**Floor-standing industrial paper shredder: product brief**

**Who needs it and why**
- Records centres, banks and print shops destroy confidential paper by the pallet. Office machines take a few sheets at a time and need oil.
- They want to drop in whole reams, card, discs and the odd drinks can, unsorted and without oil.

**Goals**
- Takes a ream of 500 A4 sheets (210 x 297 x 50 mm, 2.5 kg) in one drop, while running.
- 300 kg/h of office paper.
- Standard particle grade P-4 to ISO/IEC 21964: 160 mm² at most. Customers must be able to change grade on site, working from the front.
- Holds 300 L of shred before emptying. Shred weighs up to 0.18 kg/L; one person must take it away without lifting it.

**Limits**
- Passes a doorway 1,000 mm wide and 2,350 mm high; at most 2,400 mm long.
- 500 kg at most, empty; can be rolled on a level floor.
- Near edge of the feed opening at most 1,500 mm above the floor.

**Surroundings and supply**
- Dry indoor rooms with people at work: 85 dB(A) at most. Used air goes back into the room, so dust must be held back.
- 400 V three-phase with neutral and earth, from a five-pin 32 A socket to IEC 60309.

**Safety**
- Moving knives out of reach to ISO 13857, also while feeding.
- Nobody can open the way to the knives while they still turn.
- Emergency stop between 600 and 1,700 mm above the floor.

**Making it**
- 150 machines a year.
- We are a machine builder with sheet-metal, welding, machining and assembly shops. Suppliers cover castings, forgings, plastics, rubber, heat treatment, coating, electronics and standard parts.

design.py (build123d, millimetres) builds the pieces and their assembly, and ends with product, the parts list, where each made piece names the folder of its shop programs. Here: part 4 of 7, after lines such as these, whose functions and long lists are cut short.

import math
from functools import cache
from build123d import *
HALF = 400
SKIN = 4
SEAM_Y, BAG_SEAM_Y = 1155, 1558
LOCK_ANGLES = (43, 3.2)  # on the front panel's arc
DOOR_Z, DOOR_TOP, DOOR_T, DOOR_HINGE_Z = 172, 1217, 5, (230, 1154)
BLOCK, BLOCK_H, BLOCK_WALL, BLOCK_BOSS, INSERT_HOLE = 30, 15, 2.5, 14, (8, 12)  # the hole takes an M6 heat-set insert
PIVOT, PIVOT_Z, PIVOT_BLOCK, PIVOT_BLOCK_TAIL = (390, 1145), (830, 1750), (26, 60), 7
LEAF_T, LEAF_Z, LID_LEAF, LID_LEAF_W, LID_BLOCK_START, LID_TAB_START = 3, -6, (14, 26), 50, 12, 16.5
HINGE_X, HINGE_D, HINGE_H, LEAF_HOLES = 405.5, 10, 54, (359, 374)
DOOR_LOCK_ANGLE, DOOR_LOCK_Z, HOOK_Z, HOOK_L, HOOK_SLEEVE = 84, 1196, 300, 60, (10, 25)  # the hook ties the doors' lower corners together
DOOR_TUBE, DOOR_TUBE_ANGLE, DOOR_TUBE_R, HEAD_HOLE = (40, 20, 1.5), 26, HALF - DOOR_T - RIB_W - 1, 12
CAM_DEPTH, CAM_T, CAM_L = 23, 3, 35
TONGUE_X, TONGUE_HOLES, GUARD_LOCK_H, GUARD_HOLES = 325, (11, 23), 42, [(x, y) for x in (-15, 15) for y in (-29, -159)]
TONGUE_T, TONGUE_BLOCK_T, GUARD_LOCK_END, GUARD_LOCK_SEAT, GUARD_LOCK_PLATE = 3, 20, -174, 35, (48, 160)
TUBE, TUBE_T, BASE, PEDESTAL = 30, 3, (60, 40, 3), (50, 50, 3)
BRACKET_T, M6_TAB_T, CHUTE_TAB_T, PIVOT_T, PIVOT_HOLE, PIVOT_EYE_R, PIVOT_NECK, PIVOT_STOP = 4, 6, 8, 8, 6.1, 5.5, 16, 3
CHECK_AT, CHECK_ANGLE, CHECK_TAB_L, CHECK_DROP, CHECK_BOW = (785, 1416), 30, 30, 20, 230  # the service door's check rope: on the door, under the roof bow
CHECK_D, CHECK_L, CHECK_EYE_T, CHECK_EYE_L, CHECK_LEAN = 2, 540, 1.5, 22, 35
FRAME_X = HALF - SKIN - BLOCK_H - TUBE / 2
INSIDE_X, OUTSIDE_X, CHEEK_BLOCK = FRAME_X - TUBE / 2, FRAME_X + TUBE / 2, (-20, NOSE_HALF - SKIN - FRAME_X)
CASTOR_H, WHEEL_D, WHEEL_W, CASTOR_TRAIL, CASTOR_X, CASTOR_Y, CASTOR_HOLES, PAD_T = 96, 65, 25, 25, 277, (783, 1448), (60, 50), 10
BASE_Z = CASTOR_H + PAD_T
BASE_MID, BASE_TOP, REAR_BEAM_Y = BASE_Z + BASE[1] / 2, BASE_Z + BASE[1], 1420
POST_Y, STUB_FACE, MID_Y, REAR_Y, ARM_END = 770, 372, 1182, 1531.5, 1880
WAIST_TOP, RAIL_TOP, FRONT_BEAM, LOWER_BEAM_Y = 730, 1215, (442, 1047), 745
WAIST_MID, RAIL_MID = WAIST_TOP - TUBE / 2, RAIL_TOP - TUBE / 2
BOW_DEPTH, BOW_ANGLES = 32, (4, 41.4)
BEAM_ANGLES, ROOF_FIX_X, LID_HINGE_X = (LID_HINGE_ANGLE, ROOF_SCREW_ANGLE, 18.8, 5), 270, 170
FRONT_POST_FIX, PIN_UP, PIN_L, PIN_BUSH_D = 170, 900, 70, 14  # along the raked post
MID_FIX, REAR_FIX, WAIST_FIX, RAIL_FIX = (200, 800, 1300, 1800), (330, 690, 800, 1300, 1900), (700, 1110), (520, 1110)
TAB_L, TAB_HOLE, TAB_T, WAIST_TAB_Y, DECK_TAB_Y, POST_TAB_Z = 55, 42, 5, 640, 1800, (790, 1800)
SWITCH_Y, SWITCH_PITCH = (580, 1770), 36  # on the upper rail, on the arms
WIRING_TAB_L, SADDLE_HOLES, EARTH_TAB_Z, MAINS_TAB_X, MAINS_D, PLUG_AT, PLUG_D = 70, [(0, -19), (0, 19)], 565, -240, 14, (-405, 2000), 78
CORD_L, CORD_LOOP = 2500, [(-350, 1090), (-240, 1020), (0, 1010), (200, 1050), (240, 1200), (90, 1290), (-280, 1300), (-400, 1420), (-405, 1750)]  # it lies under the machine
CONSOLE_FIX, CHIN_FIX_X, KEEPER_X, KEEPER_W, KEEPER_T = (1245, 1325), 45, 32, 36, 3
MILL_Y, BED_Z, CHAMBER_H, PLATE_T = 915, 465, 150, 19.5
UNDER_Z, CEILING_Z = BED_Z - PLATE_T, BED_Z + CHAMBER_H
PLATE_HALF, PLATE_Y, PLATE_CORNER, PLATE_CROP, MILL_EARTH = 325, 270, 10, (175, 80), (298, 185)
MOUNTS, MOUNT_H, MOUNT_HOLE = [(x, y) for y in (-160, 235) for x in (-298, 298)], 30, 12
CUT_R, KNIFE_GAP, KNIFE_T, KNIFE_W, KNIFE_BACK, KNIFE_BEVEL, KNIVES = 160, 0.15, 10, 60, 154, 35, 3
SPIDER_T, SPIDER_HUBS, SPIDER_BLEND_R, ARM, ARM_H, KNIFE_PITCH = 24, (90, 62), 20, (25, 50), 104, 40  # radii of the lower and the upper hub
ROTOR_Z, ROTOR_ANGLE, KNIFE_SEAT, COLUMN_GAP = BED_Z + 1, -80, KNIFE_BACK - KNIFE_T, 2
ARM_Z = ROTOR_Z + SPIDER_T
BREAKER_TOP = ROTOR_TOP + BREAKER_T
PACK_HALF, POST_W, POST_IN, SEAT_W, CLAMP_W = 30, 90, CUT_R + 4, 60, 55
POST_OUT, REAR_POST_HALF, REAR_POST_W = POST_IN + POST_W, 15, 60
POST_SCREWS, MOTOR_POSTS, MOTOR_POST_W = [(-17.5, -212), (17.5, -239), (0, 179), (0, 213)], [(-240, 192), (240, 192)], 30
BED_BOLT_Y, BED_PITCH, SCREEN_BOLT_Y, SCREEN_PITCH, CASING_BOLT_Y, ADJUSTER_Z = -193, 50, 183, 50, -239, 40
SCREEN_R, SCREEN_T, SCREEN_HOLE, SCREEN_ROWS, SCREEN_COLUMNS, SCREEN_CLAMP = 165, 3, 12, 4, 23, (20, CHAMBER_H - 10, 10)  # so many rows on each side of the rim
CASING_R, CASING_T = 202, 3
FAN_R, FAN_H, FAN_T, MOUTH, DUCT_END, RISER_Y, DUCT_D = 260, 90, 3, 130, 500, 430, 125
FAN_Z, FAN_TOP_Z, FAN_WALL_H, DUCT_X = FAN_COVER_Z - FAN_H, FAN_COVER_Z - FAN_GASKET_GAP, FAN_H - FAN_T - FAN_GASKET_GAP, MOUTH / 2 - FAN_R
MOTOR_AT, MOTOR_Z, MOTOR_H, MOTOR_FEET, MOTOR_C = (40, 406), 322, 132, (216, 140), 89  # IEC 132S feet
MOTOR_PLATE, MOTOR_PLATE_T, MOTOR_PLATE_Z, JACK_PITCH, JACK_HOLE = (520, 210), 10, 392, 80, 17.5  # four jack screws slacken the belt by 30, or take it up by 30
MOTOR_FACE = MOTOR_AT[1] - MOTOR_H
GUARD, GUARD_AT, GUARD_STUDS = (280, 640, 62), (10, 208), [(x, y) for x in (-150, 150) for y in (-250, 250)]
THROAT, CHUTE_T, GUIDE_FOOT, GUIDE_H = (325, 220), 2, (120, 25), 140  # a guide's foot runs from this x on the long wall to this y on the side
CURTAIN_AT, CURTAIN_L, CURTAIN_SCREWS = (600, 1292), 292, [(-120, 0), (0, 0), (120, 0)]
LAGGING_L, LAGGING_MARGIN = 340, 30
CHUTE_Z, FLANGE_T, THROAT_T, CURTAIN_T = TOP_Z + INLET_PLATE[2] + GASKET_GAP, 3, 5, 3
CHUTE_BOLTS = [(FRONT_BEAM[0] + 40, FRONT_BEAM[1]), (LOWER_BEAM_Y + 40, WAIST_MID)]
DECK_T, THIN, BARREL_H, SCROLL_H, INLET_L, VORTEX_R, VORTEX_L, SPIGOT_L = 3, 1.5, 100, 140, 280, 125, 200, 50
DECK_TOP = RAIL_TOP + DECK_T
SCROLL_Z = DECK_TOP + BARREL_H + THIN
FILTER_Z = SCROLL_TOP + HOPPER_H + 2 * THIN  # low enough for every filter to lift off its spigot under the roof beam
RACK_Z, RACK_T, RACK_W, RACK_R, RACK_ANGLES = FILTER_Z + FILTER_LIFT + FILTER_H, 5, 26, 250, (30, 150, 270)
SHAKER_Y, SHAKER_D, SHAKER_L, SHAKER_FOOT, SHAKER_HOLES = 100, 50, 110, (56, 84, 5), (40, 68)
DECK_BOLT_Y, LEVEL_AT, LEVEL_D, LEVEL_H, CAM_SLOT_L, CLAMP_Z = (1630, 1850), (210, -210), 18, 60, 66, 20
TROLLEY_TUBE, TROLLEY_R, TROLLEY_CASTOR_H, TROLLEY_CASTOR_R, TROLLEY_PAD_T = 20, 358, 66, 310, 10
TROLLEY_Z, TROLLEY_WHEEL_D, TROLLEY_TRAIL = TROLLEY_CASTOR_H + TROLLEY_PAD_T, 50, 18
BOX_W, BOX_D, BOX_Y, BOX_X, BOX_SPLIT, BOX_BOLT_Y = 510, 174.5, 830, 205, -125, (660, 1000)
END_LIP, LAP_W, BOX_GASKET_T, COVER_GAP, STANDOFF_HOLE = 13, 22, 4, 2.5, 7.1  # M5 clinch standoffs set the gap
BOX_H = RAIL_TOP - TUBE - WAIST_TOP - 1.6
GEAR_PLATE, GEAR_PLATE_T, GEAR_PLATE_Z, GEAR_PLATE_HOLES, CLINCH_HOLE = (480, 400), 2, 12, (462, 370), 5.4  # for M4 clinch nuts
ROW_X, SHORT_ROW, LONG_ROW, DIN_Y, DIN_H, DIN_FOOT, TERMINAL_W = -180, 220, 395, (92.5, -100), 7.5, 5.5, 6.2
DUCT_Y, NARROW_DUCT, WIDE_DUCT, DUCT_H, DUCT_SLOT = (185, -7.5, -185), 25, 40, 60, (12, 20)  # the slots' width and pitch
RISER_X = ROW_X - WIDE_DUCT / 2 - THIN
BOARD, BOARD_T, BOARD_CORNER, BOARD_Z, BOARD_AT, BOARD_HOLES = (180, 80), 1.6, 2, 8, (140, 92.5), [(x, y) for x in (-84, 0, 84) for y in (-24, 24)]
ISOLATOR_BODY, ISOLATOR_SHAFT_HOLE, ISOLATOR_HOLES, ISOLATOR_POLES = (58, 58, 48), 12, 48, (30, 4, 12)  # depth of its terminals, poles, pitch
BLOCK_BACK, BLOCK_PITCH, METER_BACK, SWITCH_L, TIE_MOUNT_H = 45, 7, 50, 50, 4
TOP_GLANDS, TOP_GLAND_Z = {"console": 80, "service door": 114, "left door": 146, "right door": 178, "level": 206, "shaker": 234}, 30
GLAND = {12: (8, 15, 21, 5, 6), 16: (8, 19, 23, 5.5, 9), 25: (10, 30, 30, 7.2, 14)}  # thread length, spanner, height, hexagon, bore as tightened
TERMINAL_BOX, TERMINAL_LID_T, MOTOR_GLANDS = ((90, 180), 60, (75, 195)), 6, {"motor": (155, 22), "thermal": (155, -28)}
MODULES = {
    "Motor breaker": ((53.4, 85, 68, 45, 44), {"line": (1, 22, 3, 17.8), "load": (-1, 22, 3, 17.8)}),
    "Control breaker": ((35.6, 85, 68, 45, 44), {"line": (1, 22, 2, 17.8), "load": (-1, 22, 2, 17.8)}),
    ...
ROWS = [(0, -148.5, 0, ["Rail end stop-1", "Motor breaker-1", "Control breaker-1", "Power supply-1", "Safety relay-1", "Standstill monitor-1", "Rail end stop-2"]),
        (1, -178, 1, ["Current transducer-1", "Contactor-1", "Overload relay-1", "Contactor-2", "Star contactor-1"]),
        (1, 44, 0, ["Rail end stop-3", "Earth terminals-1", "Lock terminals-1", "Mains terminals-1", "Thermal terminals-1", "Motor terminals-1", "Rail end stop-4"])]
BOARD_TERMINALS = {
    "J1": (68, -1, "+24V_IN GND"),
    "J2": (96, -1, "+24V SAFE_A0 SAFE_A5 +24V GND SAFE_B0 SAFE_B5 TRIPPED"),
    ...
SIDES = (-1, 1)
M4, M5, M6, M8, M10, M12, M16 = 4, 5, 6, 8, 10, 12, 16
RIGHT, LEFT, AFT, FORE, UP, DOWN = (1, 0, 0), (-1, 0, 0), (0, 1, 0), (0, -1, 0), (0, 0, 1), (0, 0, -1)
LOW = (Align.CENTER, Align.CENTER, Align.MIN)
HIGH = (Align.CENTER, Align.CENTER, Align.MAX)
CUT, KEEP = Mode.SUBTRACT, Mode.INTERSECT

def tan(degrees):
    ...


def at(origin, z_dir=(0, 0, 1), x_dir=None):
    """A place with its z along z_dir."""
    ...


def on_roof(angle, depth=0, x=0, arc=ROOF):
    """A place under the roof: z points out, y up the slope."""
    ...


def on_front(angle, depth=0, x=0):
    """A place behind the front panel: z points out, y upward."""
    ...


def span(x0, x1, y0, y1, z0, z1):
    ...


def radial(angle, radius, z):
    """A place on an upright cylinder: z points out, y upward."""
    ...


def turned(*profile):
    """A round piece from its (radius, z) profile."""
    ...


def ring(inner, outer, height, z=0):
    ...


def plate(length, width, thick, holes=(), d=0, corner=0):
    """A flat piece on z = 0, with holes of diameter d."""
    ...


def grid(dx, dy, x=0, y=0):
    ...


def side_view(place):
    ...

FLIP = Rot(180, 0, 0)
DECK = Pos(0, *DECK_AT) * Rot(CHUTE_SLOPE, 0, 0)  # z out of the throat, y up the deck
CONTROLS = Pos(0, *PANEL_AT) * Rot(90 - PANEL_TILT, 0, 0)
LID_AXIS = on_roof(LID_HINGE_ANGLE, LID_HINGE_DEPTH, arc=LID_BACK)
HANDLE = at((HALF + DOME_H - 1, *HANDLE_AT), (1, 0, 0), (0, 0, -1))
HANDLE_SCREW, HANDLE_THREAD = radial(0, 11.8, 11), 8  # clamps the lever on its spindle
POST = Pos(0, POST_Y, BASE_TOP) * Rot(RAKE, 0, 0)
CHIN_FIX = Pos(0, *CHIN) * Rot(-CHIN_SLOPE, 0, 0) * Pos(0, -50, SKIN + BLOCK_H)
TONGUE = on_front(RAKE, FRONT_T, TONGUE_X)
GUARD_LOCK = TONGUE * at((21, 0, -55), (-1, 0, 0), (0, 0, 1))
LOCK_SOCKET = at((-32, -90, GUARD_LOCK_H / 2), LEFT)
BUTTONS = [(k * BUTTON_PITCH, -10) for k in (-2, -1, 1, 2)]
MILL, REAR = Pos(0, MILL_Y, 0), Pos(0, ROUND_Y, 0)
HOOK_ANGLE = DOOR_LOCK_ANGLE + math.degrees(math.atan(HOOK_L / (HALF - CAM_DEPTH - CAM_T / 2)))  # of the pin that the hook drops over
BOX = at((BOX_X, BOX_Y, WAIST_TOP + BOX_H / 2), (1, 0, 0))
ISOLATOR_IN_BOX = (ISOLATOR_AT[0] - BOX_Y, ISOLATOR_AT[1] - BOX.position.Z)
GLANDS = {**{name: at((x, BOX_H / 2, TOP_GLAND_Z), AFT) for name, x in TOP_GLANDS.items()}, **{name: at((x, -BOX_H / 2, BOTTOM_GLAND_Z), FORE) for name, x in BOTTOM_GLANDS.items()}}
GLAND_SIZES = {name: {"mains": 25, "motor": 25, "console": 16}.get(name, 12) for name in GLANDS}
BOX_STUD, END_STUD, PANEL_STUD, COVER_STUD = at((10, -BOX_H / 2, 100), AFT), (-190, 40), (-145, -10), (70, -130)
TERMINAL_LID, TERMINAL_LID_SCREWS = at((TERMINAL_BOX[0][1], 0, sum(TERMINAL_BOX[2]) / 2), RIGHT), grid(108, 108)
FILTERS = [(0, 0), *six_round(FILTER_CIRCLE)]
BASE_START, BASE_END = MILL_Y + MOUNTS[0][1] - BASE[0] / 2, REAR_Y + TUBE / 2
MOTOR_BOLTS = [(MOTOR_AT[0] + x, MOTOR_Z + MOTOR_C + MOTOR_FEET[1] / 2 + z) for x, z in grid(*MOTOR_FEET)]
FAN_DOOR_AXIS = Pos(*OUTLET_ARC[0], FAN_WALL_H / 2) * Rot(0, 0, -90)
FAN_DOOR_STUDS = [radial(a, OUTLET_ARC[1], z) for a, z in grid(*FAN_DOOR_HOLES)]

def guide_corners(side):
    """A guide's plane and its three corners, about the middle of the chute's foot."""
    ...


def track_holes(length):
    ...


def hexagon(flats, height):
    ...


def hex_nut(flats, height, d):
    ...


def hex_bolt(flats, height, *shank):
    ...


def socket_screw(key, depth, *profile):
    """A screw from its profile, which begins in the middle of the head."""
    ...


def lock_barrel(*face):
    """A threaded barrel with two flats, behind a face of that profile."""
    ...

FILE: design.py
def lock_spindle(depth):
    """Runs back to the cam, which sits on its square."""
    with BuildPart() as spindle:
        Cylinder(5, depth, align=HIGH)
        Box(7, 7, depth + CAM_T - 0.2, align=HIGH)
        with Locations((0, 0, -depth - CAM_T)):
            Cylinder(2, 11, align=LOW, mode=CUT)
    return spindle.part


def make_lock_body():
    return lock_barrel((5.05, 0), (11.5, 0), (11.5, 1.5), (10, 4), (7.5, 4.5), (7.05, 4.5), (7.05, 0.8), (5.05, 0.8))


def make_lock_plug():  # takes a 6 mm square key
    with BuildPart() as plug:
        add(lock_spindle(CAM_DEPTH))
        add(turned((0, 0), (5, 0), (5, 0.8), (7, 0.8), (7, 1.6), (0, 1.6)))
        Box(6, 6, 4.5, align=LOW)
    return plug.part


def make_lock_nut():
    return hex_nut(19, 4, 16)


def make_lock_cam():
    with BuildPart() as cam:
        with BuildSketch():
            with Locations(((CAM_L - 9) / 2, 0)):
                SlotOverall(CAM_L + 9, 18)
            Rectangle(7.05, 7.05, mode=CUT)
        extrude(amount=-CAM_T)
    return cam.part


def make_hook_cam():
    slot = HOOK_SLEEVE[0] + 2
    with BuildPart() as cam:
        with BuildSketch():
            with Locations(((HOOK_L + 9) / 2, 0)):
                SlotCenterToCenter(HOOK_L + 9, 2 * slot + 2)
            with Locations((HOOK_L, -slot)):
                SlotCenterToCenter(2 * slot, slot, rotation=90, mode=CUT)
            with Locations((HOOK_L - slot / 4, -slot)):
                Rectangle(slot, slot, mode=CUT)  # lead-in
            Rectangle(7.05, 7.05, mode=CUT)
        extrude(amount=-CAM_T)
    return cam.part


def make_hook_sleeve():
    return ring(3.1, HOOK_SLEEVE[0] / 2, HOOK_SLEEVE[1])


def make_cam_screw():
    return socket_screw(2.5, 2, (0, 3), (3.5, 3), (3.5, 1), (6.5, 1), (6.5, 0), (2, 0), (2, -8), (0, -8))


def make_handle_rose():
    return lock_barrel((5.05, 0), (17, 0), (17, 2), (13, 5), (5.05, 5))


def make_lever_handle():  # lever and spindle as one
    with BuildPart() as handle:
        with BuildSketch(Plane.XZ):
            with BuildLine():
                Polyline((-8, 33), (-8, 23), (20, 25), (70, 27), (70, 32))
                ThreePointArc((70, 32), (28, 36.5), (-8, 33))
            make_face()
        extrude(amount=9, both=True)
        fillet(handle.edges(), 2.2)
        add(turned((0, 0), (5, 0), (5, 5), (12.5, 5), (12.5, 28), (10, 32), (0, 32)))
        with Locations(HANDLE_SCREW):
            Cylinder(M4, 1, align=LOW, mode=CUT)
            Cylinder(M4 / 2, HANDLE_THREAD, align=HIGH, mode=CUT)
        add(lock_spindle(HANDLE.position.X - INSIDE_X))
    return handle.part


def make_guard_lock():  # about the slot of its tongue
    with BuildPart() as body:
        add(span(-20, 20, GUARD_LOCK_END, 16, 0, GUARD_LOCK_H))
        fillet(body.edges().filter_by(Axis.Z), 2)
        add(span(-10, 20, -1.8, 1.8, 12.7, 29.3), mode=CUT)
        with Locations(*[(*p, GUARD_LOCK_H) for p in GUARD_HOLES]):
            CounterBoreHole(2.65, 4.4, GUARD_LOCK_H - GUARD_LOCK_SEAT)
        with Locations(LOCK_SOCKET):
            Cylinder(6, 12, align=HIGH)  # M12 connector
    return body.part


def make_guard_lock_tongue():
    with BuildPart() as tongue:
        add(span(-8, 8, -TONGUE_T / 2, TONGUE_T / 2, -63, -5))
        with Locations(*[at((0, 0, -z), (0, 1, 0)) for z in TONGUE_HOLES]):
            Cylinder(2.15, 10, mode=CUT)
    return tongue.part


def make_door_switch():
    return plate(SWITCH_L, 22, 8, [(s * SWITCH_PITCH / 2, 0) for s in SIDES], 4, 3)


def make_door_magnet():
    return plate(40, 16, 4, corner=3)


def make_level_sensor():
    return hex_bolt(24, 4, (0, -6), (LEVEL_D / 2, -6), (LEVEL_D / 2, LEVEL_H - 10), (6, LEVEL_H - 10), (6, LEVEL_H), (0, LEVEL_H))


def button_barrel():
    return turned((0, 0), (11, 0), (11, -16), (0, -16))


def make_button_bezel():
    with BuildPart() as bezel:
        add(plate(27, 27, 5, corner=8))
        fillet(bezel.edges().group_by(Axis.Z)[-1], 2)
        add(button_barrel())
        with Locations((0, 0, -4)):
            Cylinder(9.55, 12, align=LOW, mode=CUT)
    return bezel.part


def make_button_cap():
    with BuildPart() as cap:
        Cylinder(9.5, 9, align=LOW)
        fillet(cap.edges().sort_by(Axis.Z)[-1], 1.5)
    return cap.part


def make_button_nut():
    return ring(11, 14.5, 5)


def make_contact_block():
    with BuildPart() as block:
        add(ring(11, 13.5, 6, 6))
        add(span(-15, 15, -20, 20, 12, BLOCK_BACK))
        with Locations((0, 0, BLOCK_BACK)), GridLocations(BLOCK_PITCH, 0, 4, 1):
            Cylinder(2, 8, align=HIGH, mode=CUT)
    return block.part


def make_emergency_stop_collar():
    with BuildPart() as collar:
        add(button_barrel())
        add(turned((0, 0), (14.75, 0), (14.75, 6), (12.5, 8), (12.5, 18), (9.05, 18), (9.05, 4), (0, 4)))
    return collar.part


def make_emergency_stop_head():
    with BuildPart() as head:
        add(turned((0, 9), (9, 9), (9, 23), (14, 23), (18, 27), (18, 37), (7.5, 39), (7.5, 30), (0, 30)))
        fillet(head.edges().filter_by(GeomType.CIRCLE).group_by(SortBy.RADIUS)[-1], 2.5)
    return head.part


def make_emergency_stop_lock():
    with BuildPart() as lock:
        add(turned((0, 30), (7.5, 30), (7.5, 39), (6.5, 40), (0, 40)))
        with BuildSketch(Plane.XY.offset(40)):
            Rectangle(2, 8)
        extrude(amount=-6, mode=CUT)
    return lock.part

def make_meter_case():
    with BuildPart() as case:
        add(plate(48, 48, 5, corner=2))
        with Locations((0, 0, -METER_BACK)):
            add(plate(44.8, 44.8, METER_BACK, corner=2))
        add(span(-20, 20, -20, 20, 2, 5), mode=CUT)
        with Locations((14, -14, 2)):
            Cylinder(4, 2.5, align=LOW)
            Box(30, 1.2, 2, align=(Align.MAX, Align.CENTER, Align.MIN))
    return case.part


def make_meter_dial():
    with BuildPart() as dial:
        add(span(-20, 20, -20, 20, 2, 3))
        add(make_meter_case(), mode=CUT)
        with Locations((14, -14, 3)), PolarLocations(28, 9, 90, 90):
            Box(4, 0.6, 0.6, mode=CUT)
    return dial.part


def make_meter_glass():
    with BuildPart() as glass:
        with BuildSketch(Plane.XY.offset(5)):
            Rectangle(40, 40)
        extrude(amount=-0.5)
    return glass.part


def make_meter_clip():
    with BuildPart() as clip:
        with BuildSketch():
            RectangleRounded(52, 52, 2)
            Rectangle(44.8, 44.8, mode=CUT)
        extrude(amount=8)
    return clip.part


def make_isolator_body():
    with BuildPart() as body:
        add(plate(*ISOLATOR_BODY, corner=4))
        with Locations(*[terminal_row(ISOLATOR_BODY[1], s, ISOLATOR_POLES[0]) for s in SIDES]), GridLocations(ISOLATOR_POLES[2], 0, ISOLATOR_POLES[1], 1):
            Cylinder(3, 8, align=HIGH, mode=CUT)
        with GridLocations(ISOLATOR_HOLES, ISOLATOR_HOLES, 2, 2):
            Cylinder(2, 12, align=LOW, mode=CUT)
        Cylinder(4.05, 12, align=LOW, mode=CUT)
    return body.part


def make_isolator_plate():
    with BuildPart() as front:
        add(plate(64, 64, 6, [(0, 0)], 8.1, 5))
        with Locations((0, 0, 6)), GridLocations(ISOLATOR_HOLES, ISOLATOR_HOLES, 2, 2):
            CounterBoreHole(2.25, 4.2, 3)
    return front.part


def make_isolator_knob():
    with BuildPart() as knob:
        add(span(-11, 11, -35, 35, 8, 43))
        fillet(knob.edges().filter_by(Axis.X).group_by(Axis.Z)[-1], 26)
        fillet([e for e in knob.edges() - knob.edges().filter_by(Axis.X) if e.center().Z > 9], 5)
        add(turned((0, -10), (4, -10), (4, 6), (28, 6), (28, 16), (24, 20), (0, 20)))
        with BuildSketch(Plane.XY.offset(43)):
            SlotOverall(24, 8, rotation=90)  # round the slide that takes a padlock
            SlotOverall(21, 5, rotation=90, mode=CUT)
        extrude(amount=-5, mode=CUT)
    return knob.part


def terminal_row(height, side, z):
    """The middle of a row of wire entries: z points out, x along the row."""
    return at((0, side * height / 2, z), (0, side, 0))


def entries(name, row):
    return terminal_row(MODULES[name][0][1], *MODULES[name][1][row][:2])


def rail_device(name):
    """A module that clips on a DIN rail 35 x 7.5, which runs along x under z = 0."""
    (width, height, depth, nose, shoulder), rows = MODULES[name]
    with BuildPart() as case:
        add(span(-width / 2, width / 2, -height / 2, height / 2, -DIN_FOOT, shoulder))
        Box(width, nose, depth, align=LOW)
        Box(width, 32, DIN_FOOT, align=HIGH, mode=CUT)
        Box(width, 35.2, 1.2, align=HIGH, mode=CUT)
        for k, (side, z, poles, pitch) in enumerate(rows.values()):
            screws = Pos(0, side * (height / 2 - 5 - 8 * (k // 2)), shoulder)
            with Locations(terminal_row(height, side, z), screws), GridLocations(pitch, 0, poles, 1):
                Cylinder(min(0.4 * pitch, 3), 8, align=HIGH, mode=CUT)
    return case.part


def make_motor_breaker():
    return rail_device("Motor breaker")


def make_control_breaker():
    return rail_device("Control breaker")


def make_contactor():
    return rail_device("Contactor")


def make_star_contactor():
    _, _, poles, pitch = MODULES["Star contactor"][1]["line"]
    with BuildPart() as contactor:
        add(rail_device("Star contactor"))
        with Locations(entries("Star contactor", "line")):
            Box(poles * pitch, 8, 16)  # the star link
    return contactor.part


def make_overload_relay():
    return rail_device("Overload relay")


def make_power_supply():
    return rail_device("Power supply")


def make_safety_relay():
    return rail_device("Safety relay")


def make_standstill_monitor():
    return rail_device("Standstill monitor")


def make_current_transducer():
    return rail_device("Current transducer")


def make_earth_terminals():
    return rail_device("Earth terminals")


def make_lock_terminals():
    return rail_device("Lock terminals")


def make_mains_terminals():
    return rail_device("Mains terminals")


def make_thermal_terminals():
    return rail_device("Thermal terminals")


def make_motor_terminals():
    return rail_device("Motor terminals")


def make_rail_end_stop():
    return rail_device("Rail end stop")


def din_rail(length):
    with BuildPart() as rail:
        Box(length, 27, DIN_H, align=LOW)
        add(span(-length / 2, length / 2, -17.5, 17.5, DIN_H - 1, DIN_H))
        add(span(-length, length, -12.5, 12.5, 1, DIN_H), mode=CUT)
        with Locations(*track_holes(length)):
            Hole(2.25)
    return rail.part


def make_short_rail():
    return din_rail(SHORT_ROW)


def make_long_rail():
    return din_rail(LONG_ROW)


def duct_slots(length):
    count = length // DUCT_SLOT[1] // 2 * 2
    return [(k - (count - 1) / 2) * DUCT_SLOT[1] for k in range(count)]


def wiring_duct(length, width):
    with BuildPart() as duct:
        add(plate(length, width, DUCT_H, track_holes(length), 4.5))
        add(span(-length, length, THIN - width / 2, width / 2 - THIN, 1, DUCT_H), mode=CUT)
        with Locations((0, 0, DUCT_H - 4)), GridLocations(0, width, 1, 2):
            Box(length, 1.2, 2, mode=CUT)  # the lid's barbs catch here
        with Locations(*[(x, 0, 8) for x in duct_slots(length)]):
            Box(DUCT_SLOT[0], width, DUCT_H, align=LOW, mode=CUT)
    return duct.part


def duct_lid(length, width):
    side = [(width / 2 + y, z) for y, z in ((1, 1), (1, -5), (0, -5), (-0.5, -4), (-0.5, -3), (0, -3), (0, 0))]
    with BuildPart() as lid:
        with BuildSketch(Plane.YZ):
            Polygon(*side, *[(-y, z) for y, z in side[::-1]], align=None)
        extrude(amount=length / 2, both=True)
    return lid.part


def make_narrow_duct():
    return wiring_duct(SHORT_ROW, NARROW_DUCT)


def make_wide_duct():
    return wiring_duct(LONG_ROW, WIDE_DUCT)


def make_riser_duct():  # its fingers are broken out where the other ducts meet it
    with BuildPart() as duct:
        add(make_wide_duct())
        with Locations(*[(y, -WIDE_DUCT / 2, 8) for y in DUCT_Y]):
            Box(NARROW_DUCT + DUCT_SLOT[0], 10, DUCT_H, align=LOW, mode=CUT)
    return duct.part


def make_narrow_duct_lid():
    return duct_lid(SHORT_ROW, NARROW_DUCT)


def make_wide_duct_lid():
    return duct_lid(LONG_ROW, WIDE_DUCT)


def gland(d):  # body, seal and dome nut as one
    length, flats, height, collar, bore = GLAND[d]
    r = flats / 2 - 0.5
    with BuildPart() as body:
        add(turned((0, -length), (d / 2, -length), (d / 2, collar + 1), (r, collar + 1), (r, height), (0, height)))
        fillet(body.edges().sort_by(Axis.Z)[-1], r - bore / 2 - 1)
        with Locations((0, 0, 0), (0, 0, collar + 1)):
            add(hexagon(flats, collar))
        Hole(bore / 2)
    return body.part


def gland_nut(d):
    return hex_nut(GLAND[d][1] + 2, 5, d)


def make_small_gland():
    return gland(12)


def make_console_gland():
    return gland(16)


def make_power_gland():
    return gland(25)


def make_small_gland_nut():
    return gland_nut(12)


def make_console_gland_nut():
    return gland_nut(16)


def make_power_gland_nut():
    return gland_nut(25)


def make_tie_mount():  # the cable lies along x
    with BuildPart() as mount:
        add(plate(19, 19, 1.5, corner=2))
        Box(9, 9, TIE_MOUNT_H, align=LOW)
        add(span(-2.5, 2.5, -5, 5, 1.5, 3), mode=CUT)
    return mount.part


def make_cable_saddle():  # the cable lies along x
    r = MAINS_D / 2
    with BuildPart() as saddle:
        with BuildSketch(Plane.YZ):
            SlotOverall(2 * MAINS_D + 4, MAINS_D + 4, rotation=90)
            Rectangle(2 * SADDLE_HOLES[1][1] + 14, 4)
            SlotOverall(4 * r, 2 * r, rotation=90, mode=CUT)
        extrude(amount=7, both=True)
        split(bisect_by=Plane.XY)
        with Locations(*SADDLE_HOLES):
            Hole(3.2)
    return saddle.part


def make_mains_plug():  # IEC 60309 32 A 3P+N+E; the cable enters at z = 0
    r = PLUG_D / 2
    with BuildPart() as plug:
        add(turned((0, 0), (17, 0), (21, 6), (21, 28), (27, 34), (33, 90), (r, 96), (r, 134), (31.7, 134), (31.7, 180), (29.2, 180), (29.2, 136), (0, 136)))
        add(span(30, 36, -3, 3, 134, 180))
        with Locations((0, 0, 136)), PolarLocations(15.15, 5):
            Cylinder(3, 42, align=LOW)
    return plug.part


# ---------------------------------------------------------------- Places

def lifted(places, z, turn=Rot()):
    return [p * Pos(0, 0, z) * turn for p in places]


def spread(place, points, z=0):
    return [place * Pos(*p, z) for p in points]


def pair(x, y=0, z=0, way=UP):
    """Left and right, both facing the same way."""
    return [at((s * x, y, z), way) for s in SIDES]


def handed(x, y, z, way=UP):
    """Left and right, each with its x outward."""
    return [at((s * x, y, z), way, (s, 0, 0)) for s in SIDES]


def inward(side, y, z, x=OUTSIDE_X):
    """A place on a flank: z points in, y upward."""
    return at((side * x, y, z), (-side, 0, 0), (0, -side, 0))


def around(centre, place, count, start=0):
    return [centre * Rot(0, 0, start + 360 * k / count) * place for k in range(count)]


def in_mill(z, x=0, y=0):
    return MILL * Pos(x, y, z)


def in_rear(z, x=0, y=0):
    return REAR * Pos(x, y, z)


def axis_of(place):
    return [round(v, 4) + 0 for v in Plane(place).z_dir]


WASHER = 1.6
CASTORS = [p for y in CASTOR_Y for p in handed(CASTOR_X, y, CASTOR_H)]
CASTOR_AXLES = [p * at((CASTOR_TRAIL, 0, WHEEL_D / 2 - CASTOR_H), AFT) for p in CASTORS]
CASTOR_BOLTS = [q * FLIP for p in CASTORS for q in spread(p, grid(*CASTOR_HOLES), -4)]
RUBBER_MOUNTS = spread(MILL, MOUNTS, UNDER_Z - MOUNT_H)
BASE_ENDS = [p for y, way in ((BASE_START, FORE), (BASE_END, AFT)) for p in pair(OUTSIDE_X - BASE[0] / 2, y, BASE_MID, way)]
BOW_ENDS = [on_roof(a, BOW_DEPTH + TUBE / 2) * p for a, way in zip(BOW_ANGLES, (AFT, FORE)) for p in pair(FRAME_X, way=way)]

SIDE_FIX = [(y, WAIST_MID) for y in WAIST_FIX] + [(MID_Y, z) for z in MID_FIX] + [(REAR_Y, z) for z in REAR_FIX] + [side_view(POST * Pos(0, 0, FRONT_POST_FIX))]
ON_FLANKS = [inward(s, *p) for s in SIDES for p in SIDE_FIX] + [inward(-1, y, RAIL_MID) for y in RAIL_FIX]
ON_BEAMS = [on_roof(a, SKIN + BLOCK_H, s * ROOF_FIX_X) * FLIP for a in BEAM_ANGLES for s in SIDES]
ON_TABS = [inward(s, DECK_TAB_Y, DECK_TOP + TAB_HOLE) for s in SIDES] + [inward(-1, WAIST_TAB_Y, WAIST_TOP + TAB_HOLE)]
ON_TABS += [inward(-1, MID_Y - TUBE / 2 - TAB_HOLE, z) * Rot(0, 0, 90) for z in POST_TAB_Z]
ON_CHIN = [CHIN_FIX * p for p in pair(CHIN_FIX_X)]
ON_STUBS = [p for z in CONSOLE_FIX for p in handed(FRAME_X, STUB_FACE, z, AFT)]
PANEL_PINS = [POST * p for p in handed(FRAME_X, -TUBE / 2, PIN_UP, AFT)]

LID_HINGES = [LID_AXIS * Pos(s * LID_HINGE_X, 0) for s in SIDES]
LID_SCREWS, LID_TAB_SCREWS = ([h * p * FLIP for h in LID_HINGES for p in pair(LID_LEAF[0], way * LID_LEAF[1], LEAF_Z)] for way in SIDES)
PIVOTS = [Pos(*PIVOT, z) for z in PIVOT_Z]
CHECK_TAB, CHECK_BLOCK = on_roof(CHECK_ANGLE, BOW_DEPTH + TUBE + CHECK_DROP) * at((FRAME_X + M6_TAB_T / 2, 0, 0), RIGHT), inward(1, *CHECK_AT)
CHECK_EYES = [CHECK_TAB * Rot(0, 0, -CHECK_ANGLE - CHECK_LEAN), CHECK_BLOCK * Rot(0, 0, 180 - CHECK_LEAN)]
CHECK_ENDS = [p * at((CHECK_EYE_L, 0, CHECK_D), way) for p, way in zip(CHECK_EYES, (RIGHT, LEFT))]
DOOR_HINGES = [p for z in DOOR_HINGE_Z for p in handed(HINGE_X, BAG_SEAM_Y, z)]
PAD_SCREWS, RIB_SCREWS = ([p for z in DOOR_HINGE_Z for x in LEAF_HOLES for p in pair(x, BAG_SEAM_Y + way * LEAF_T / 2, z + way * HINGE_H / 4, (0, -way, 0))] for way in SIDES)
PANEL_LOCKS = [on_front(a) for a in LOCK_ANGLES]
DOOR_LOCKS = [REAR * radial(a, HALF, DOOR_LOCK_Z) * Rot(0, 0, 90) for a in (180 - DOOR_LOCK_ANGLE, DOOR_LOCK_ANGLE)]
HOOK_LOCK, HOOK_PIN = (REAR * radial(a, HALF, HOOK_Z) for a in (DOOR_LOCK_ANGLE, HOOK_ANGLE))
CAMS = lifted([*PANEL_LOCKS, *DOOR_LOCKS, HOOK_LOCK], -CAM_DEPTH) + lifted([HANDLE], INSIDE_X - HANDLE.position.X)
RIB_Z, DOOR_TUBE_ANGLES = [z + HINGE_H / 4 for z in DOOR_HINGE_Z], (180 - DOOR_TUBE_ANGLE, DOOR_TUBE_ANGLE)
TUBE_SEATS = [REAR * radial(a, DOOR_TUBE_R, z) * FLIP for z in RIB_Z for a in DOOR_TUBE_ANGLES]
TONGUE_SCREWS = [TONGUE * at((0, -TONGUE_T / 2, -z), AFT) for z in TONGUE_HOLES]
SWITCHES = [inward(1, SWITCH_Y[0], RAIL_MID)] + [inward(s, SWITCH_Y[1], RAIL_MID) for s in SIDES]
DEVICES = spread(CONTROLS, BUTTONS)

CHAMBER = in_mill(BED_Z + CHAMBER_H / 2)
HALVES = [CHAMBER * Rot(0, 180, 0), CHAMBER]
KNIFE_SEATS, BREAKER_SEATS = (around(MILL, Pos(0, 0, z), KNIVES, ROTOR_ANGLE) for z in (ARM_Z + ARM_H / 2, BREAKER_TOP))
ADJUSTERS = [CHAMBER * at((0, -POST_OUT, s * ADJUSTER_Z), FORE) for s in SIDES]
SCREEN_CLAMPS = [CHAMBER * at((s * (PACK_HALF + SCREEN_T), -SCREEN_BOLT_Y, 0), (s, 0, 0)) for s in SIDES]
SCREEN_SCREWS = [p * Pos(0, s * SCREEN_PITCH / 2, SCREEN_CLAMP[2]) for p in SCREEN_CLAMPS for s in SIDES]
CASING_SCREWS = [CHAMBER * at((s * (PACK_HALF + CASING_T), CASING_BOLT_Y, 0), (s, 0, 0)) for s in SIDES]
MOTOR = in_mill(MOTOR_Z, *MOTOR_AT)
TERMINAL_SCREWS = spread(MOTOR * TERMINAL_LID, TERMINAL_LID_SCREWS, TERMINAL_LID_T)
MOTOR_SCREWS = [MILL * at((x, MOTOR_FACE + 16, z), AFT) for x, z in MOTOR_BOLTS]
JACK_SCREWS, TENSION_NUTS = ([CHAMBER * at((x, y, s * JACK_PITCH / 2), way) for y, way in faces for x, _ in MOTOR_POSTS for s in SIDES]
                             for faces in ([(MOTOR_POSTS[0][1] - MOTOR_POST_W / 2, FORE)], [(MOTOR_FACE - MOTOR_PLATE_T, FORE), (MOTOR_FACE, AFT)]))
ON_VOLUTE = in_mill(FAN_Z) * FAN_DOOR_AXIS
FAN_STUDS = [ON_VOLUTE * p for p in FAN_DOOR_STUDS]
GUARD_TOP = in_mill(FAN_Z - FAN_T, *GUARD_AT)

CHUTE_EARS = [at((s * THROAT[0] / 2, *p), (s, 0, 0)) for p in CHUTE_BOLTS for s in SIDES]
CURTAIN = at((0, *CURTAIN_AT), FORE)
GUIDES = [in_mill(CHUTE_Z + FLANGE_T) * guide_corners(s)[0].location * Pos(0, 0, -CHUTE_T * (s < 0)) for s in SIDES]
LAGGING = [DECK * at((0, s * (THROAT[1] / 2 + CHUTE_T), -LAGGING_MARGIN - k * LAGGING_L / 2), (0, s, 0)) for s, k in ((-1, 1), (1, 1), (1, 3))]
INLET = REAR * at((DUCT_X, -INLET_L, SCROLL_Z + SCROLL_H / 2), FORE)
FILTER_NECKS, SHAKER = spread(REAR, FILTERS, FILTER_Z), in_rear(RACK_Z + RACK_T, 0, SHAKER_Y)
DECK_BOLTS = [p for y in DECK_BOLT_Y for p in pair(FRAME_X, y, DECK_TOP)]
DECK_NUTS = lifted(DECK_BOLTS, -DECK_T - TUBE, FLIP)
TROLLEY_PADS = around(REAR, Pos(TROLLEY_CASTOR_R, 0, TROLLEY_CASTOR_H), 4, 45)
TROLLEY_POSTS = around(REAR, Pos(TROLLEY_R, 0), 4, 45)[:2]
TROLLEY_CASTORS = [at(p.position, UP, AFT) for p in TROLLEY_PADS]
TROLLEY_AXLES = [p * at((TROLLEY_TRAIL, 0, TROLLEY_WHEEL_D / 2 - TROLLEY_CASTOR_H), AFT) for p in TROLLEY_CASTORS]

BOX_RIM, BOX_FACE, GEAR = BOX * Pos(0, 0, BOX_D), BOX * Pos(0, 0, BOX_D + COVER_GAP), BOX * Pos(0, 0, GEAR_PLATE_Z + GEAR_PLATE_T)
BOX_FEET, BOX_HEADS = ([at((FRAME_X, y, z), way) for y in BOX_BOLT_Y] for z, way in ((WAIST_TOP, UP), (RAIL_TOP - TUBE, DOWN)))
BOX_SCREWS, BOX_NUTS = lifted(BOX_FEET, THIN) + lifted(BOX_HEADS, WASHER + THIN), lifted(BOX_FEET + BOX_HEADS, -TUBE, FLIP)
ISOLATOR = BOX_FACE * Pos(*ISOLATOR_IN_BOX, THIN)
ISOLATOR_BACK = ISOLATOR * Pos(0, 0, -THIN) * FLIP
CONTROLLER = GEAR * Pos(*BOARD_AT, BOARD_Z)
PLATE_POSTS = spread(GEAR, grid(*GEAR_PLATE_HOLES))
BOX_ENDS = [BOX * at((s * (BOX_W / 2 - THIN), 0, BOX_D / 2), (s, 0, 0), (0, s, 0)) for s in SIDES]
EARTH_STUDS = [BOX * BOX_STUD, BOX_ENDS[1] * Pos(*END_STUD), *lifted(spread(BOX_FACE, (PANEL_STUD, COVER_STUD)), THIN, FLIP)]
EARTH_TAB = at((FRAME_X - 10, MID_Y - (TUBE + WIRING_TAB_L) / 2, EARTH_TAB_Z), LEFT, UP)
MAINS_TAB = at((MAINS_TAB_X, MILL_Y + MOUNTS[-1][1] + (BASE[0] + WIRING_TAB_L) / 2, BASE_Z + 6), DOWN)
EARTH_SCREWS = spread(EARTH_TAB, SADDLE_HOLES) + [in_mill(BED_Z, *MILL_EARTH)]
EARTH_SEATS = lifted(EARTH_STUDS, THIN) + EARTH_SCREWS
PLUG = at((*PLUG_AT, PLUG_D / 2), AFT, UP)
ON_MOTOR = {name: MOTOR * Pos(*p, TERMINAL_BOX[2][1]) for name, p in MOTOR_GLANDS.items()}
BOX_TOP = WAIST_TOP + BOX_H
TIE_MOUNTS = {  # what each is stuck on, and its place
    **{f"box back {k}": ("Electrical box-1", at((BOX_X + TOP_GLAND_Z, y, BOX_TOP), UP, AFT)) for k, y in enumerate((790, 700, 610), 1)},
    **{f"box side {k}": ("Electrical box-1", at((*p, BOX_TOP), UP, (-1, 2, 0))) for k, p in enumerate(((275, 875), (310, 805)), 1)},
    "box rear": ("Electrical box-1", at((315, 1055, BOX_TOP), UP, (1, 1, 0))),
    "nose": ("Nose bracket-1", at((20, 370, FRONT_BEAM[1] + TUBE / 2 + BRACKET_T), UP, AFT)),
    "upper rail": ("Upper rail-2", at((FRAME_X, 720, RAIL_TOP), UP, AFT)),
    "deck right": ("Separator deck-1", Pos(145, 1480, DECK_TOP)),
    "deck middle": ("Separator deck-1", Pos(0, 1480, DECK_TOP)),
    "deck left": ("Separator deck-1", Pos(-115, 1480, DECK_TOP)),
    "deck corner": ("Separator deck-1", at((-245, 1525, DECK_TOP), UP, (4, 1, 0))),
    "left rail": ("Link rail-3", at((-FRAME_X, 1455, RAIL_TOP), UP, (-2, 1, 0))),
    "right rail": ("Link rail-4", at((FRAME_X, 1455, RAIL_TOP), UP, (1, 2, 0))),
    "cross beam": ("Cross beam-2", at((290, LOWER_BEAM_Y, WAIST_TOP - TUBE), DOWN)),
    **{f"base {k}": ("Base beam-2", at((x, MILL_Y + MOUNTS[-1][1] + BASE[0] / 2, BASE_MID), AFT)) for k, x in enumerate((170, 35, -100), 1)},
    "left post": ("Rear post-1", inward(-1, REAR_Y, RAIL_MID) * FLIP),
    "right post": ("Rear post-2", inward(1, REAR_Y, RAIL_MID) * FLIP),
    "left arm": ("Deck arm-1", inward(-1, 1650, RAIL_MID) * FLIP),
    "right arm": ("Deck arm-2", inward(1, 1650, RAIL_MID) * FLIP),
    "deck side": ("Separator deck-1", at((305, 1640, DECK_TOP), UP, AFT)),
    "deck rear": ("Separator deck-1", at((305, 1785, DECK_TOP), UP, AFT)),
    "scroll": ("Separator wall-1", REAR * radial(20, FAN_R + THIN, SCROLL_Z + SCROLL_H / 2) * Rot(0, 0, 90)),
}


def glands(d):
    return [BOX * place for name, place in GLANDS.items() if GLAND_SIZES[name] == d]


def kind_of(copy):
    return copy.rsplit("-", 1)[0]


def rail_places():
    places = {}
    for rail, x, gap, row in ROWS:
        for copy in row:
            width = MODULES[kind_of(copy)][0][0]
            places[copy] = GEAR * Pos(x + width / 2, DIN_Y[rail], DIN_H)
            x += width + gap
    return places


ON_RAILS = rail_places()


def on_rail(name):
    return [place for copy, place in ON_RAILS.items() if kind_of(copy) == name]


# ---------------------------------------------------------------- Wiring

LINE_A, PHASE_A, CONTROL_A, COIL_A, SIGNAL_A = 11.5, 6.7, 1, 0.3, 0.03
FERRULE, RING_L, DRESS_R = 5, 11, 9  # what a ferrule and a ring stand out, and the radius that single wires are bent to
FEED, POWER, CONTROL, EARTH = "4 mm2 black", "2.5 mm2 black", "0.75 mm2 blue", "4 mm2 green-yellow"
TAGS = {"F1": "Motor breaker-1", "F2": "Control breaker-1", "F3": "Overload relay-1", "G1": "Power supply-1", "B1": "Current transducer-1",
        "K1": "Contactor-1", "K2": "Contactor-2", "K3": "Star contactor-1", "K4": "Safety relay-1", "K5": "Standstill monitor-1",
        "X1": "Mains terminals-1", "X2": "Motor terminals-1", "X3": "Thermal terminals-1", "X4": "Lock terminals-1", "X5": "Earth terminals-1"}
CORE_COLOURS = ("white", "brown", "green", "yellow", "grey", "pink", "blue", "red", "black", "violet", "orange", "tan")
LOCK_PINS = (1, 3, 4, 5, 6)  # these run straight from the board to the guard lock


def spot(place):
    return [round(v, 2) + 0 for v in place.position]


def end(on, by, place, **more):
    """Wires leave along the place's z, and stand side by side along its x."""
    return {"on": on, "by": by, "at": spot(place), "out": axis_of(place), "row": axis_of(place * Rot(0, 90, 0)), **more}


def earth_ring(on, seat, out):
    return {"on": on, "by": "ring M6", "at": spot(seat), "out": list(out), "row": axis_of(seat)}


def hold(place, **how):
    return {**how, "at": spot(place), "along": axis_of(place)}


def tie(copy, point, way):
    return hold(at(point, way), tie=copy)


def on_mounts(d, *names):
    return {name: hold(TIE_MOUNTS[name][1] * at((0, 0, TIE_MOUNT_H + d / 2), RIGHT), tie=f"Tie mount-{list(TIE_MOUNTS).index(name) + 1}") for name in names}


def in_gland(name, on_motor=False):
    d = GLAND_SIZES[name]
    like = [n for n in GLANDS if GLAND_SIZES[n] == d]
    copy = f"{({12: 'Small', 16: 'Console', 25: 'Power'})[d]} gland-{len(like) + 1 if on_motor else like.index(name) + 1}"
    return hold((ON_MOTOR[name] if on_motor else BOX * GLANDS[name]) * Pos(0, 0, GLAND[d][2] / 2), by=copy)


def terminals(name):
    """A row of a rail device by its tag, such as K1_line, or a terminal block of the board."""
    if name in BOARD_TERMINALS:
        return {"board": "Controller board-1", "ref": name, "out": [0, 0, BOARD_TERMINALS[name][1]]}
    tag, row = name.split("_")
    kind = kind_of(TAGS[tag])
    return end(TAGS[tag], "ferrule", ON_RAILS[TAGS[tag]] * entries(kind, row), pitch=MODULES[kind][1][row][3])


def wires(nets, start, finish, size, amps, first=None, second=None):
    """One wire for each net, between the pins listed or from pin 1 on."""
    pins = range(1, len(nets.split()) + 1)
    return [[net, f"{start}.{a}", f"{finish}.{b}", size, amps] for net, a, b in zip(nets.split(), first or pins, second or pins)]


def cable(kind, d, start, finish, nets, amps, pins=None, colours=CORE_COLOURS):
    cores = [[net, str(k + 1), str(pins[k] if pins else k + 1), colours[k], 0 if net == "PE" else amps] for k, net in enumerate(nets.split())]
    return {"kind": kind, "d": d, "from": start, "to": finish, "cores": cores}


def board_nets(ref, *pins):
    nets = BOARD_TERMINALS[ref][2].split()
    return " ".join([nets[k - 1] for k in pins] or nets)

def cabinet_wires():
    return [
        *wires("L1 L2 L3", "X1_inner", "Q1_line", FEED, LINE_A), *wires("N", "X1_inner", "Q1_line", "4 mm2 blue", COIL_A, [4], [4]),
        *wires("1L1 1L2 1L3", "Q1_load", "F1_line", FEED, LINE_A), *wires("1N", "Q1_load", "F2_line", "4 mm2 blue", COIL_A, [4], [2]),
        *wires("1L3", "F1_line", "F2_line", FEED, COIL_A, [3]),
        *wires("2L1", "F1_load", "B1_line", FEED, LINE_A), *wires("3L1", "B1_line", "K1_line", FEED, LINE_A, [2]),
        *wires("2L2 2L3", "F1_load", "K1_line", FEED, LINE_A, [2, 3], [2, 3]), *wires("3L1 2L2 2L3", "K1_line", "K2_line", POWER, PHASE_A),
        *wires("T1 T2 T3", "K1_load", "F3_line", POWER, PHASE_A), *wires("U1 V1 W1", "F3_load", "X2_inner", POWER, PHASE_A),
        *wires("W2 U2 V2", "K2_load", "K3_load", POWER, PHASE_A), *wires("W2 U2 V2", "K3_load", "X2_inner", POWER, PHASE_A, None, [4, 5, 6]),
        *wires("PE", "X1_inner", "X5_inner", EARTH, 0, [5], [4]), *wires("PE", "X5_inner", "X2_inner", "2.5 mm2 green-yellow", 0, [3], [7]),
        *wires("PE", "X5_inner", "G1_input", "1.5 mm2 green-yellow", 0, [2]), *wires("PE", "X5_inner", "panel", EARTH, 0),
        *wires("CL", "F2_load", "G1_input", "1.5 mm2 brown", COIL_A, [1], [3]), *wires("CN", "F2_load", "G1_input", "1.5 mm2 blue", COIL_A, [2], [2]),
        *wires(board_nets("J1"), "G1_output", "J1", CONTROL, CONTROL_A), *wires("GND>PE", "G1_output", "X5_inner", "1.5 mm2 green-yellow", 0, [3], [5]),
        *wires(board_nets("J2", 1, 2, 3, 4), "J2", "K4_upper", CONTROL, COIL_A), *wires(board_nets("J2", 5, 6, 7, 8), "J2", "K4_lower", CONTROL, COIL_A, [5, 6, 7, 8]),
        *wires("GND", "J3", "K1_control", CONTROL, 2 * COIL_A), *wires("GND", "K1_control", "K2_control", CONTROL, COIL_A),
        *wires("MAIN DELTA STAR", "J3", "K4_feeds", CONTROL, COIL_A, [2, 3, 4]), *wires("MAIN_COIL", "K4_coils", "K1_control", CONTROL, COIL_A, None, [2]),
        *wires("DELTA_SAFE", "K4_coils", "K3_control", CONTROL, COIL_A, [2], [4]), *wires("STAR_SAFE", "K4_coils", "K2_control", CONTROL, COIL_A, [3], [4]),
        *wires("GND DELTA_COIL STAR_COIL", "K2_control", "K3_control", CONTROL, COIL_A, None, [1, 3, 2]),  # each coil is fed through the other's break contact
        *wires("+24V", "J3", "F3_control", CONTROL, 2 * COIL_A, [5]), *wires("OVERLOAD", "F3_control", "X3_inner", CONTROL, 2 * COIL_A, [2]),
        *wires("COILS", "X3_inner", "J3", CONTROL, 2 * COIL_A, [2], [6]),
        *wires("START", "J3", "K1_control", CONTROL, SIGNAL_A, [7], [5]), *wires("RESET1", "K1_control", "K2_control", CONTROL, SIGNAL_A, [6], [5]),
        *wires("RESET2", "K2_control", "K3_control", CONTROL, SIGNAL_A, [6], [5]), *wires("RESET3", "K3_control", "K4_coils", CONTROL, SIGNAL_A, [6], [4]),
        *wires("U1", "F3_load", "K5_winding", POWER, SIGNAL_A), *wires("U2", "K2_load", "K5_winding", POWER, SIGNAL_A, [2], [2]),
        *wires("U2", "X2_inner", "K5_winding", POWER, SIGNAL_A, [5], [3]),
        *wires("+24V", "K4_upper", "K5_control", CONTROL, COIL_A), *wires("GND", "K4_lower", "K5_control", CONTROL, COIL_A, None, [2]),
        *wires("UNLOCK", "J4", "K5_control", CONTROL, COIL_A, [2], [3]), *wires("RELEASE", "K5_control", "X4_inner", CONTROL, COIL_A, [4], [2]),
        *wires(board_nets("J4", *LOCK_PINS), "J4", "X4_inner", CONTROL, COIL_A, LOCK_PINS, LOCK_PINS), *wires(board_nets("J5"), "J5", "B1_loop", CONTROL, SIGNAL_A)]


def dressed(start, finish, points, duct=""):
    """A run that is bent by hand along points in the box; the first and last are its two ends."""
    legs = [Vector(b) - Vector(a) for a, b in zip(points, points[1:])]
    turns = [a.get_angle(b) for a, b in zip(legs, legs[1:])]
    length = sum(leg.length for leg in legs) - sum(DRESS_R * (2 * tan(a / 2) - math.radians(a)) for a in turns)
    return {"via": [start, math.ceil(length), *[spot(BOX * Pos(*p)) for p in points[1:-1]], finish], "dressed": True, **({"in": duct} if duct else {})}


def cabinet_harness():
    """Each row of terminals is dressed through the nearest slot of the duct that it faces; the riser joins the three ducts."""
    links, low = cabinet_wires(), GEAR_PLATE_Z + GEAR_PLATE_T + DUCT_H / 2
    ends = {f"Q1_{row}": end("Isolator body-1", "ferrule", ISOLATOR_BACK * terminal_row(ISOLATOR_BODY[1], s, ISOLATOR_POLES[0]), pitch=ISOLATOR_POLES[2])
            for s, row in zip(SIDES, ("load", "line"))}
    ends["panel"] = earth_ring("Earth stud-3", EARTH_STUDS[2] * Pos(0, 0, THIN), UP)
    ends.update({name: terminals(name) for name in sorted({pin.split(".")[0] for link in links for pin in link[1:3]} - set(ends))})
    ducts = [("Narrow duct-1", SHORT_ROW), ("Wide duct-1", LONG_ROW), ("Narrow duct-2", SHORT_ROW)]
    riser, branches, runs = (RISER_X, DUCT_Y[1], low), [{}, {}, {}], []
    for name, entry in ends.items():
        way = entry["out"][2]
        if name in BOARD_TERMINALS:
            x, y, z = BOARD_TERMINALS[name][0], BOARD_AT[1] - BOARD[1] / 2, GEAR_PLATE_Z + GEAR_PLATE_T + BOARD_Z + 5
        else:
            x, y, z = Plane(BOX).to_local_coords(Vector(entry["at"]))
        k = 1 if name == "panel" else min(range(3), key=lambda k: abs(DUCT_Y[k] - y - 20 * way))
        slot = min((ROW_X + ducts[k][1] / 2 + s for s in duct_slots(ducts[k][1])), key=lambda s: abs(s - x))
        mouth, start = DUCT_Y[k] - way * ((NARROW_DUCT, WIDE_DUCT)[k == 1] / 2 + 5), (x, y + way * FERRULE, z)
        if name == "panel":
            points = [(x, y + RING_L, z - 2), (x, y + 30, z - 4), (slot, DUCT_Y[k] + 45, z - 40), (slot, DUCT_Y[k] + 45, low)]
        elif z > low + DUCT_H / 2:
            points = [start, (x, mouth - 10 * way, z), (slot, mouth - 10 * way, low)]
        else:
            points = [start, (x, y + 2 * way * FERRULE, z), (slot, mouth, (z + low) / 2)]
        branches[k].setdefault((slot, DUCT_Y[k], low), {})[name] = points
    holds = {"riser": hold(BOX * at(riser, AFT))}
    for (duct, _), y, row in zip(ducts, DUCT_Y, branches):
        trunk = sorted(row)
        if len(row[trunk[-1]]) == 1:
            last = trunk.pop()
            row[trunk[-1]].update({name: [*points, last] for name, points in row[last].items()})
        nodes = {point: f"{duct} branch {k}" for k, point in enumerate(trunk, 1)}
        holds.update({node: hold(BOX * at(point, RIGHT)) for point, node in nodes.items()})
        runs.append(dressed("riser", nodes[trunk[0]], [riser, *[(RISER_X, y, low)] * (y != riser[1]), trunk[0]], "Riser duct-1" * (y != riser[1])))
        runs.append({"via": [nodes[trunk[0]], *[item for a, b in zip(trunk, trunk[1:]) for item in (math.dist(a, b), nodes[b])]], "dressed": True, "in": duct})
        runs += [dressed(name, nodes[point], [*points, point]) for point in trunk for name, points in row[point].items()]
    return {"name": "Cabinet", "after": "Rail end stop-4", "ends": ends, "holds": holds, "runs": runs, "wires": links}


def mains_harness():
    post_x, r = INSIDE_X - MAINS_D / 2, MAINS_D / 2
    return {"name": "Mains", "after": "Mains plug-1",
            "ends": {"X1": terminals("X1_outer"), "plug": end("Mains plug-1", "mould", PLUG * FLIP)},
            "holds": {"gland": in_gland("mains"), **{f"post {k}": tie("Mid post-2", (post_x, MID_Y, z), DOWN) for k, z in enumerate((540, 400, 260), 1)},
                      **on_mounts(MAINS_D, "base 1", "base 2", "base 3"),
                      "saddle": hold(MAINS_TAB * at((0, 0, r), LEFT), by="Cable saddle-1")},
            "runs": [["X1", 114, "gland", 390, [265, 975, 645], [330, 1140, 640], "post 1", 142, "post 2", 142, "post 3", 265, [310, 1200, 155],
                      "base 1", 136, "base 2", 136, "base 3", 147, "saddle", CORD_L, [-330, 1190, 60], *[[x, y, r] for x, y in CORD_LOOP], "plug"]],
            "cables": [cable("5x4 cable", MAINS_D, "X1", "plug", "L1 L2 L3 N PE", LINE_A, colours=("brown", "black", "grey", "blue", "green-yellow"))]}


def motor_harness(name, tag, kind, d, nets, amps, colours, *loop):
    """The loop between the two glands lets the mill move on its rubber mounts."""
    board = ON_MOTOR[name] * at((0, 0, TERMINAL_BOX[2][0] + 20 - TERMINAL_BOX[2][1]), UP, AFT)
    return {"name": name.capitalize(), "after": "@isolator", "ends": {tag: terminals(f"{tag}_outer"), "M1": end("Motor housing-1", "screw", board, pitch=7)},
            "holds": {"box": in_gland(name), "motor": in_gland(name, True)}, "runs": [[tag, 113, "box", *loop, "motor", 113, "M1"]],
            "cables": [cable(kind, d, tag, "M1", nets, amps, colours=colours)]}


def lock_harness(d=6.7):
    return {"name": "Guard lock", "after": "@isolator", "ends": {"X4": terminals("X4_outer"), "lock": end("Guard lock-1", "M12 8", GUARD_LOCK * LOCK_SOCKET)},
            "holds": {"gland": in_gland("lock"), **on_mounts(d, "cross beam")},
            "runs": [["X4", 113, "gland", 240, [240, 880, 675], [245, 770, 685], "cross beam", 230, [335, 750, 660], "lock"]],
            "cables": [cable("6x0.5 cable", d, "X4", "lock", board_nets("J4").replace("UNLOCK", "RELEASE"), COIL_A)]}
